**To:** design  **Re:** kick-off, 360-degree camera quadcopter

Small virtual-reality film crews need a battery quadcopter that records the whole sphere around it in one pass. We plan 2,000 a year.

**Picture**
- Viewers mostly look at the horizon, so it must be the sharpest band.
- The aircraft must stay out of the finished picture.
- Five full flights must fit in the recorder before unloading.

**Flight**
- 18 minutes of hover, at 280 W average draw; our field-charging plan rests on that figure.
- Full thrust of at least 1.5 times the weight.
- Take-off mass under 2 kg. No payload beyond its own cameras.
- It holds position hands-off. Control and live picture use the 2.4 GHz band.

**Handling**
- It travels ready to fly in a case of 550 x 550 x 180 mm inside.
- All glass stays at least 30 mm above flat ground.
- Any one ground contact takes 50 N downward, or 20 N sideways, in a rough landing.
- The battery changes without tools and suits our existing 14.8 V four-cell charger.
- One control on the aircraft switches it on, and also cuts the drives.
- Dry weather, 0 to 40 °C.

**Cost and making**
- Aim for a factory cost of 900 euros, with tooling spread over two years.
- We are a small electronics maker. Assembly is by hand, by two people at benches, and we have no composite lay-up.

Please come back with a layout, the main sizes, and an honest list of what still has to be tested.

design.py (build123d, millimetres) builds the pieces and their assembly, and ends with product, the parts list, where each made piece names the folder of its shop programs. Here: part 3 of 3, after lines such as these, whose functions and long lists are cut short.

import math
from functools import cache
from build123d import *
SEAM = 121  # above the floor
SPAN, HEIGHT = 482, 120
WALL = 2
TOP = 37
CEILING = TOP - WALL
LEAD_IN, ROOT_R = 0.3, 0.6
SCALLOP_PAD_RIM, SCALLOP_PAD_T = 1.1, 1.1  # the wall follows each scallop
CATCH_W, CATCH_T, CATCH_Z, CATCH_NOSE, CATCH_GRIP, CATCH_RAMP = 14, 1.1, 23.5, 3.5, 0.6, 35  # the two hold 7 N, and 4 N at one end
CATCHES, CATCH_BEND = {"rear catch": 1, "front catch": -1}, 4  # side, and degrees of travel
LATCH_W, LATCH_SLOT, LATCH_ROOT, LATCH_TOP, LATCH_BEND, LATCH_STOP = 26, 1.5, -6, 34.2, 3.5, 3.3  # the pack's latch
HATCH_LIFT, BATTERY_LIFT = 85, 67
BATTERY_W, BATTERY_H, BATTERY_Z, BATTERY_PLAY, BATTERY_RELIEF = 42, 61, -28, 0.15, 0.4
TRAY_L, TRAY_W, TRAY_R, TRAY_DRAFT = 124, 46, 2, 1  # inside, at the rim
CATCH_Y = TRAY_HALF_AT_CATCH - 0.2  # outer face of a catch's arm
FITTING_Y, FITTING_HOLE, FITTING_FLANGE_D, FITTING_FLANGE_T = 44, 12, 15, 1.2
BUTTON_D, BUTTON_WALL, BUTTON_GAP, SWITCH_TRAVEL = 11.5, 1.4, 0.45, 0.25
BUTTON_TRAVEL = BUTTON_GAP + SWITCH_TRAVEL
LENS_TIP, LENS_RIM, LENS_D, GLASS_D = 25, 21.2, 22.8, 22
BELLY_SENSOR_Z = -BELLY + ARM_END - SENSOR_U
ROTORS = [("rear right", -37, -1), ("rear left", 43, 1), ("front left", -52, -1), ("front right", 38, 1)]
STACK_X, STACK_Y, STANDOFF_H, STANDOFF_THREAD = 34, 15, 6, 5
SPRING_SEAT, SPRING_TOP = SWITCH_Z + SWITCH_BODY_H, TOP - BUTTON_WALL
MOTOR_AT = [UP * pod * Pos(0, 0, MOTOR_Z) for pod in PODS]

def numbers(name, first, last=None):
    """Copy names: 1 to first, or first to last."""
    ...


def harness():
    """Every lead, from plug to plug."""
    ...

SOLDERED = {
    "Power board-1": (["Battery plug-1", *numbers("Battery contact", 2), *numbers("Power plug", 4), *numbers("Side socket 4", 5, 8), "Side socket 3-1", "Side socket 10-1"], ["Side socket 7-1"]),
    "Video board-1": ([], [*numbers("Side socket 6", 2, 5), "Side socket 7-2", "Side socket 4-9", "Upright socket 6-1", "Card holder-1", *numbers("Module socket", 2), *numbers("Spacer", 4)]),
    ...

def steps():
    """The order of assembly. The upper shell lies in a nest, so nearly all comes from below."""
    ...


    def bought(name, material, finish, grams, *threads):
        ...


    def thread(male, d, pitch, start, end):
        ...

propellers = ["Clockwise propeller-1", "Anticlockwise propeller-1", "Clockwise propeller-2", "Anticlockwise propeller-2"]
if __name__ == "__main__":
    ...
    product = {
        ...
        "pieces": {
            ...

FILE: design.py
            "Card holder": bought("Hirose DM3AT push-push microSD holder", "stainless steel 304", "steel", 0.5),
            "Memory card": bought("microSD card 256 GB, UHS-I V60", "epoxy", "black plastic", 0.25),
            "Thermal pad": bought("thermal pad 17 x 17 x 1.5", "silicone", "#8fa6c4 rubber", 1.2),
            "Receiver": bought("GPS and GLONASS receiver module with patch antenna, 5 V 0.2 W", "FR4", "#c9b79a plastic", 16),
            "Radio": bought("2.4 GHz radio module with a serial control port and a USB video port, 5 V 1.5 W", "FR4", "#1f4f8f plastic", 6),
            "Antenna": bought("2.4 GHz self-adhesive strip antenna", "PET", "black plastic", 0.6),
            "Damper": bought("silicone damping grommet for a 4 mm hole", "silicone", "blue rubber", 0.13),
            "Eyelet": bought("flanged grommet eyelet 3 x 2.4 x 5.6", "brass C260", "brass", 0.15),
            # Standoffs and M2.5 screws have a nylon locking patch
            "Standoff": bought("hexagon standoff M2.5 x 6, male and female", "brass C360", "brass", 0.9, thread(True, 2.5, 0.45, (0, 0, 0), (0, 0, -6)), thread(False, 2.5, 0.45, (0, 0, STANDOFF_H), (0, 0, STANDOFF_H - STANDOFF_THREAD))),
            "Spacer": bought("solder-on spacer 5.1 x 2.7 x 1.5", "brass C360", "tin", 0.2),
            "Spreader standoff": {"bought": "STANDOFF M2.5x5"},
            "Collar ring": {"bought": "ORING 23.5x1.5"},
            "Insert": {"bought": "INSERT M2.5x4"},
            "Module screw": {"bought": "ISO4762 M2.5x8"},
            **{name: {"bought": "ISO4762 M2.5x6", "finish": "blackened steel"} for name in ("Shell screw", "Stack screw", "Motor screw")},
            "Tray screw": {"bought": "TAPPING 2.9x9.5"},
            "Damper screw": {"bought": "TAPPING 2.2x13"},
            **{name: {"bought": "TAPPING 2.2x6.5"} for name in ("Controller screw", "Bracket screw", "Camera screw", "Board screw")},
        },
        "bodies": {
            "frame": ["Upper shell-1"],
            **{f"{name} rotor": [f"Motor bell-{k + 1}", f"Motor magnets-{k + 1}", f"Motor shaft-{k + 1}", propellers[k], f"Propeller nut-{k + 1}"] for k, (name, _, _) in enumerate(ROTORS)},
            "button": ["Button-1"],
            "plunger": ["Switch plunger-1"],
            "hatch": ["Hatch-1"],
            "battery": ["Battery-1", "Battery loop-1"],
        },
        "joins": [
            # Inserts and motor sleeves are knurled, and melted into their bosses with a hot tip
            *[[insert, "Upper shell-1", "press"] for insert in numbers("Insert", 32) + numbers("Motor sleeve", 16)],
            *[[insert, "Battery tray-1", "press"] for insert in numbers("Insert", 33, 36)],
            *[[standoff, "Heat spreader-1", "press"] for standoff in numbers("Spreader standoff", 4)],
            *[[leg, "Lower shell-1", "glue"] for leg in numbers("Leg", 4)],
            *[[foot, leg, "press"] for foot, leg in zip(numbers("Foot", 4), numbers("Leg", 4))],
            *[[part, board, "solder"] for board, sides in SOLDERED.items() for part in sum(sides, []) if part != "Battery plug-1"],  # its contacts hold the shroud
            ["Memory card-1", "Card holder-1", "snap"],
            *[[part, "Upper shell-1", "glue"] for part in ("Light window-1", *numbers("Antenna", 2))],
            *[[pad, "Battery tray-1", "glue"] for pad in numbers("Battery pad", 2)],
            *[[glass, barrel, "glue"] for glass, barrel in zip(numbers("Lens glass", 5), numbers("Lens barrel", 5))],
            *[[collar, barrel, "glue"] for collar, barrel in zip(numbers("Lens collar", 4), numbers("Lens barrel", 4))],
            ["Battery loop-1", "Battery-1", "glue"],
            # Both are self-adhesive, the shield with a conductive adhesive that earths it to the receiver's can
            ["Receiver shield-1", "Receiver-1", "glue"],
            ["Thermal pad-1", "Heat spreader-1", "glue"],
        ],

        "joints": [
            *[{"name": f"{name} rotor", "type": "hinge", "on": "frame", "moves": f"{name} rotor", "at": list(motor.position), "axis": [0, 0, sense]} for (name, _, sense), motor in zip(ROTORS, MOTOR_AT)],
            {"name": "button", "type": "slide", "on": "frame", "moves": "button", "at": [0, FITTING_Y, SEAM + TOP], "axis": [0, 0, -1], "range": [0, BUTTON_TRAVEL]},
            {"name": "plunger", "type": "slide", "on": "frame", "moves": "plunger", "at": [0, FITTING_Y, SEAM + SPRING_SEAT], "axis": [0, 0, -1], "range": [0, SWITCH_TRAVEL]},
            # A hand holds hatch and battery only while they are out; in place, the detents and the latch hold them
            {"name": "hatch", "type": "slide", "on": "frame", "moves": "hatch", "at": [0, 0, SEAM + TOP], "axis": [0, 0, 1], "range": [0, HATCH_LIFT], "comes_out": True, "holds_by": "hand"},
            {"name": "battery", "type": "slide", "on": "frame", "moves": "battery", "at": [0, 0, SEAM + BATTERY_Z], "axis": [0, 0, 1], "range": [0, BATTERY_LIFT], "comes_out": True,
             "after": {"hatch": HATCH_LIFT, "battery latch": LATCH_BEND}, "holds_by": "hand"},
        ],
        "limbs": [
            *[{"name": name, "of": "Hatch-1", "at": [0, side * (CATCH_Y - CATCH_T / 2), SEAM + CEILING - SCALLOP_PAD_T - 0.6], "axis": [-side, 0, 0], "range": [0, CATCH_BEND],
               "box": [[-CATCH_W, side * CATCH_Y - 2, CATCH_Z - CATCH_NOSE - 1], [CATCH_W, side * CATCH_Y + 2, CEILING - SCALLOP_PAD_T - 0.6]]} for name, side in CATCHES.items()],
            {"name": "battery latch", "of": "Battery tray-1", "at": [TRAY_L / 2, 0, SEAM + LATCH_ROOT + ROOT_R], "axis": [0, 1, 0], "range": [0, LATCH_BEND],
             "box": [[TRAY_L / 2 - WALL, -(LATCH_W + LATCH_SLOT) / 2, LATCH_ROOT + ROOT_R], [TRAY_L / 2 + 2 * WALL, (LATCH_W + LATCH_SLOT) / 2, TOP]]},
        ],
        "followers": [{"joint": "plunger", "between": ["Switch plunger-1", "Button-1"], "toward": -1},
                      *[{"joint": name, "between": [name, "Battery tray-1"], "toward": -1} for name in CATCHES]],
        "springs": [{"copy": "Button spring-1", "from": ["frame", [0, FITTING_Y, SEAM + SPRING_SEAT]], "to": ["button", [0, FITTING_Y, SEAM + SPRING_TOP]]}],
        "stops": [{"joint": "button", "at": 0, "between": ["Button-1", "Upper shell-1"]}, {"joint": "plunger", "at": SWITCH_TRAVEL, "between": ["Switch plunger-1", "Switch body-1"]},
                  {"joint": "hatch", "at": 0, "between": ["Hatch-1", "Battery tray-1"]}, {"joint": "battery", "at": 0, "between": ["Battery-1", "Battery tray-1"]}],
        # 1000 rpm/V gives 9.5 mN m an ampere: 10 A rated, 15 A peak, 12,500 rpm under the propeller's load.
        "drives": [{"joint": f"{name} rotor", "by": [f"Motor core-{k}", f"Motor magnets-{k}"], "rated": 0.09, "peak": 0.13, "speed": 75000, "brake": False} for k, (name, _, _) in enumerate(ROTORS, 1)],
        "tools": [{"on": "Lens glass-5", "at": [0, 0, SEAM + BELLY_SENSOR_Z - LENS_TIP], "payload_kg": 0}],
        "balances": True,
        # Rails
        #   Pack, 14.8 V, 19 A hovering, 60 A peak: battery, and the XT60 plug that is soldered into the power board.
        #   Switched, 14.8 V, 60 A: the power board's main switch and shunt; four XT30 outlets of 15 A, and 1 A through a fuse to the video board.
        #   5 V, 1 A: converter on the power board; flight board, receiver and radio. 3.3 V, 0.3 A: regulator on the flight board; processor, sensors, compass.
        #   5 V 1 A (video processor, and the card's 3.3 V regulator) and 5 V 1.6 A (cameras, USB hubs): converters on the video board.
        # Loads and inputs
        #   Each motor: its speed controller (three gate drivers, six transistors), by three 18 AWG phase wires and an MR30 plug. Its back-EMF is the encoder; there is no brake.
        #   Each speed controller: two 16 AWG leads from its XT30 outlet, and a 4-way throttle lead from the power board.
        #   Flight board: a 10-way lead from the power board, with 5 V, four throttles, current, voltage and the link to the video board.
        #   Video board: a 7-way lead from the power board, with 14.8 V on two cores, the link, and three grounds.
        #   Receiver (6-way), compass (5-way) and the radio's control port (4-way): leads to the flight board. Gyroscope, barometer and status lamp are on that board.
        #   Cameras (6-way: 5 V, USB, sync, and a reset each) and the radio's video port (4-way, USB): leads to the video board. Antennas: a coaxial lead each from the radio.
        #   Each camera encodes its own 60 Mbit/s; the five, 37.5 MB/s, go to the memory card, which comes out through a window in the belly with the pack out.
        #   Power and stop button: a 3-way lead to the power board, whose main switch cuts all four drives.
        "cables": harness(),
        "order": steps(),
        "show": [
            {"move": {"button": BUTTON_TRAVEL}, "seconds": 0.3},
            {"move": {"button": 0}, "light": True, "seconds": 0.3},
            {"move": {f"{name} rotor": 360 for name, _, _ in ROTORS}, "seconds": 1.4, "steady": True},
            {"move": {f"{name} rotor": 3960 for name, _, _ in ROTORS}, "seconds": 4, "steady": True},
            {"move": {"button": BUTTON_TRAVEL}, "light": False, "seconds": 0.2},
            {"move": {"button": 0, "hatch": HATCH_LIFT}, "seconds": 0.6},
            {"move": {"battery latch": LATCH_BEND}, "seconds": 0.2},
            {"move": {"battery": BATTERY_LIFT}, "seconds": 0.6},
            {"move": {"battery": 0}, "seconds": 0.5},
            {"move": {"battery latch": 0}, "seconds": 0.1},
            {"move": {"hatch": 0}, "seconds": 0.5},
        ],
        "spec": {"size": [SPAN, SPAN, SEAM + TOP], "grams": 1800, "volts": 14.8, "watts": 280, "run_hours": 0.3},
    }
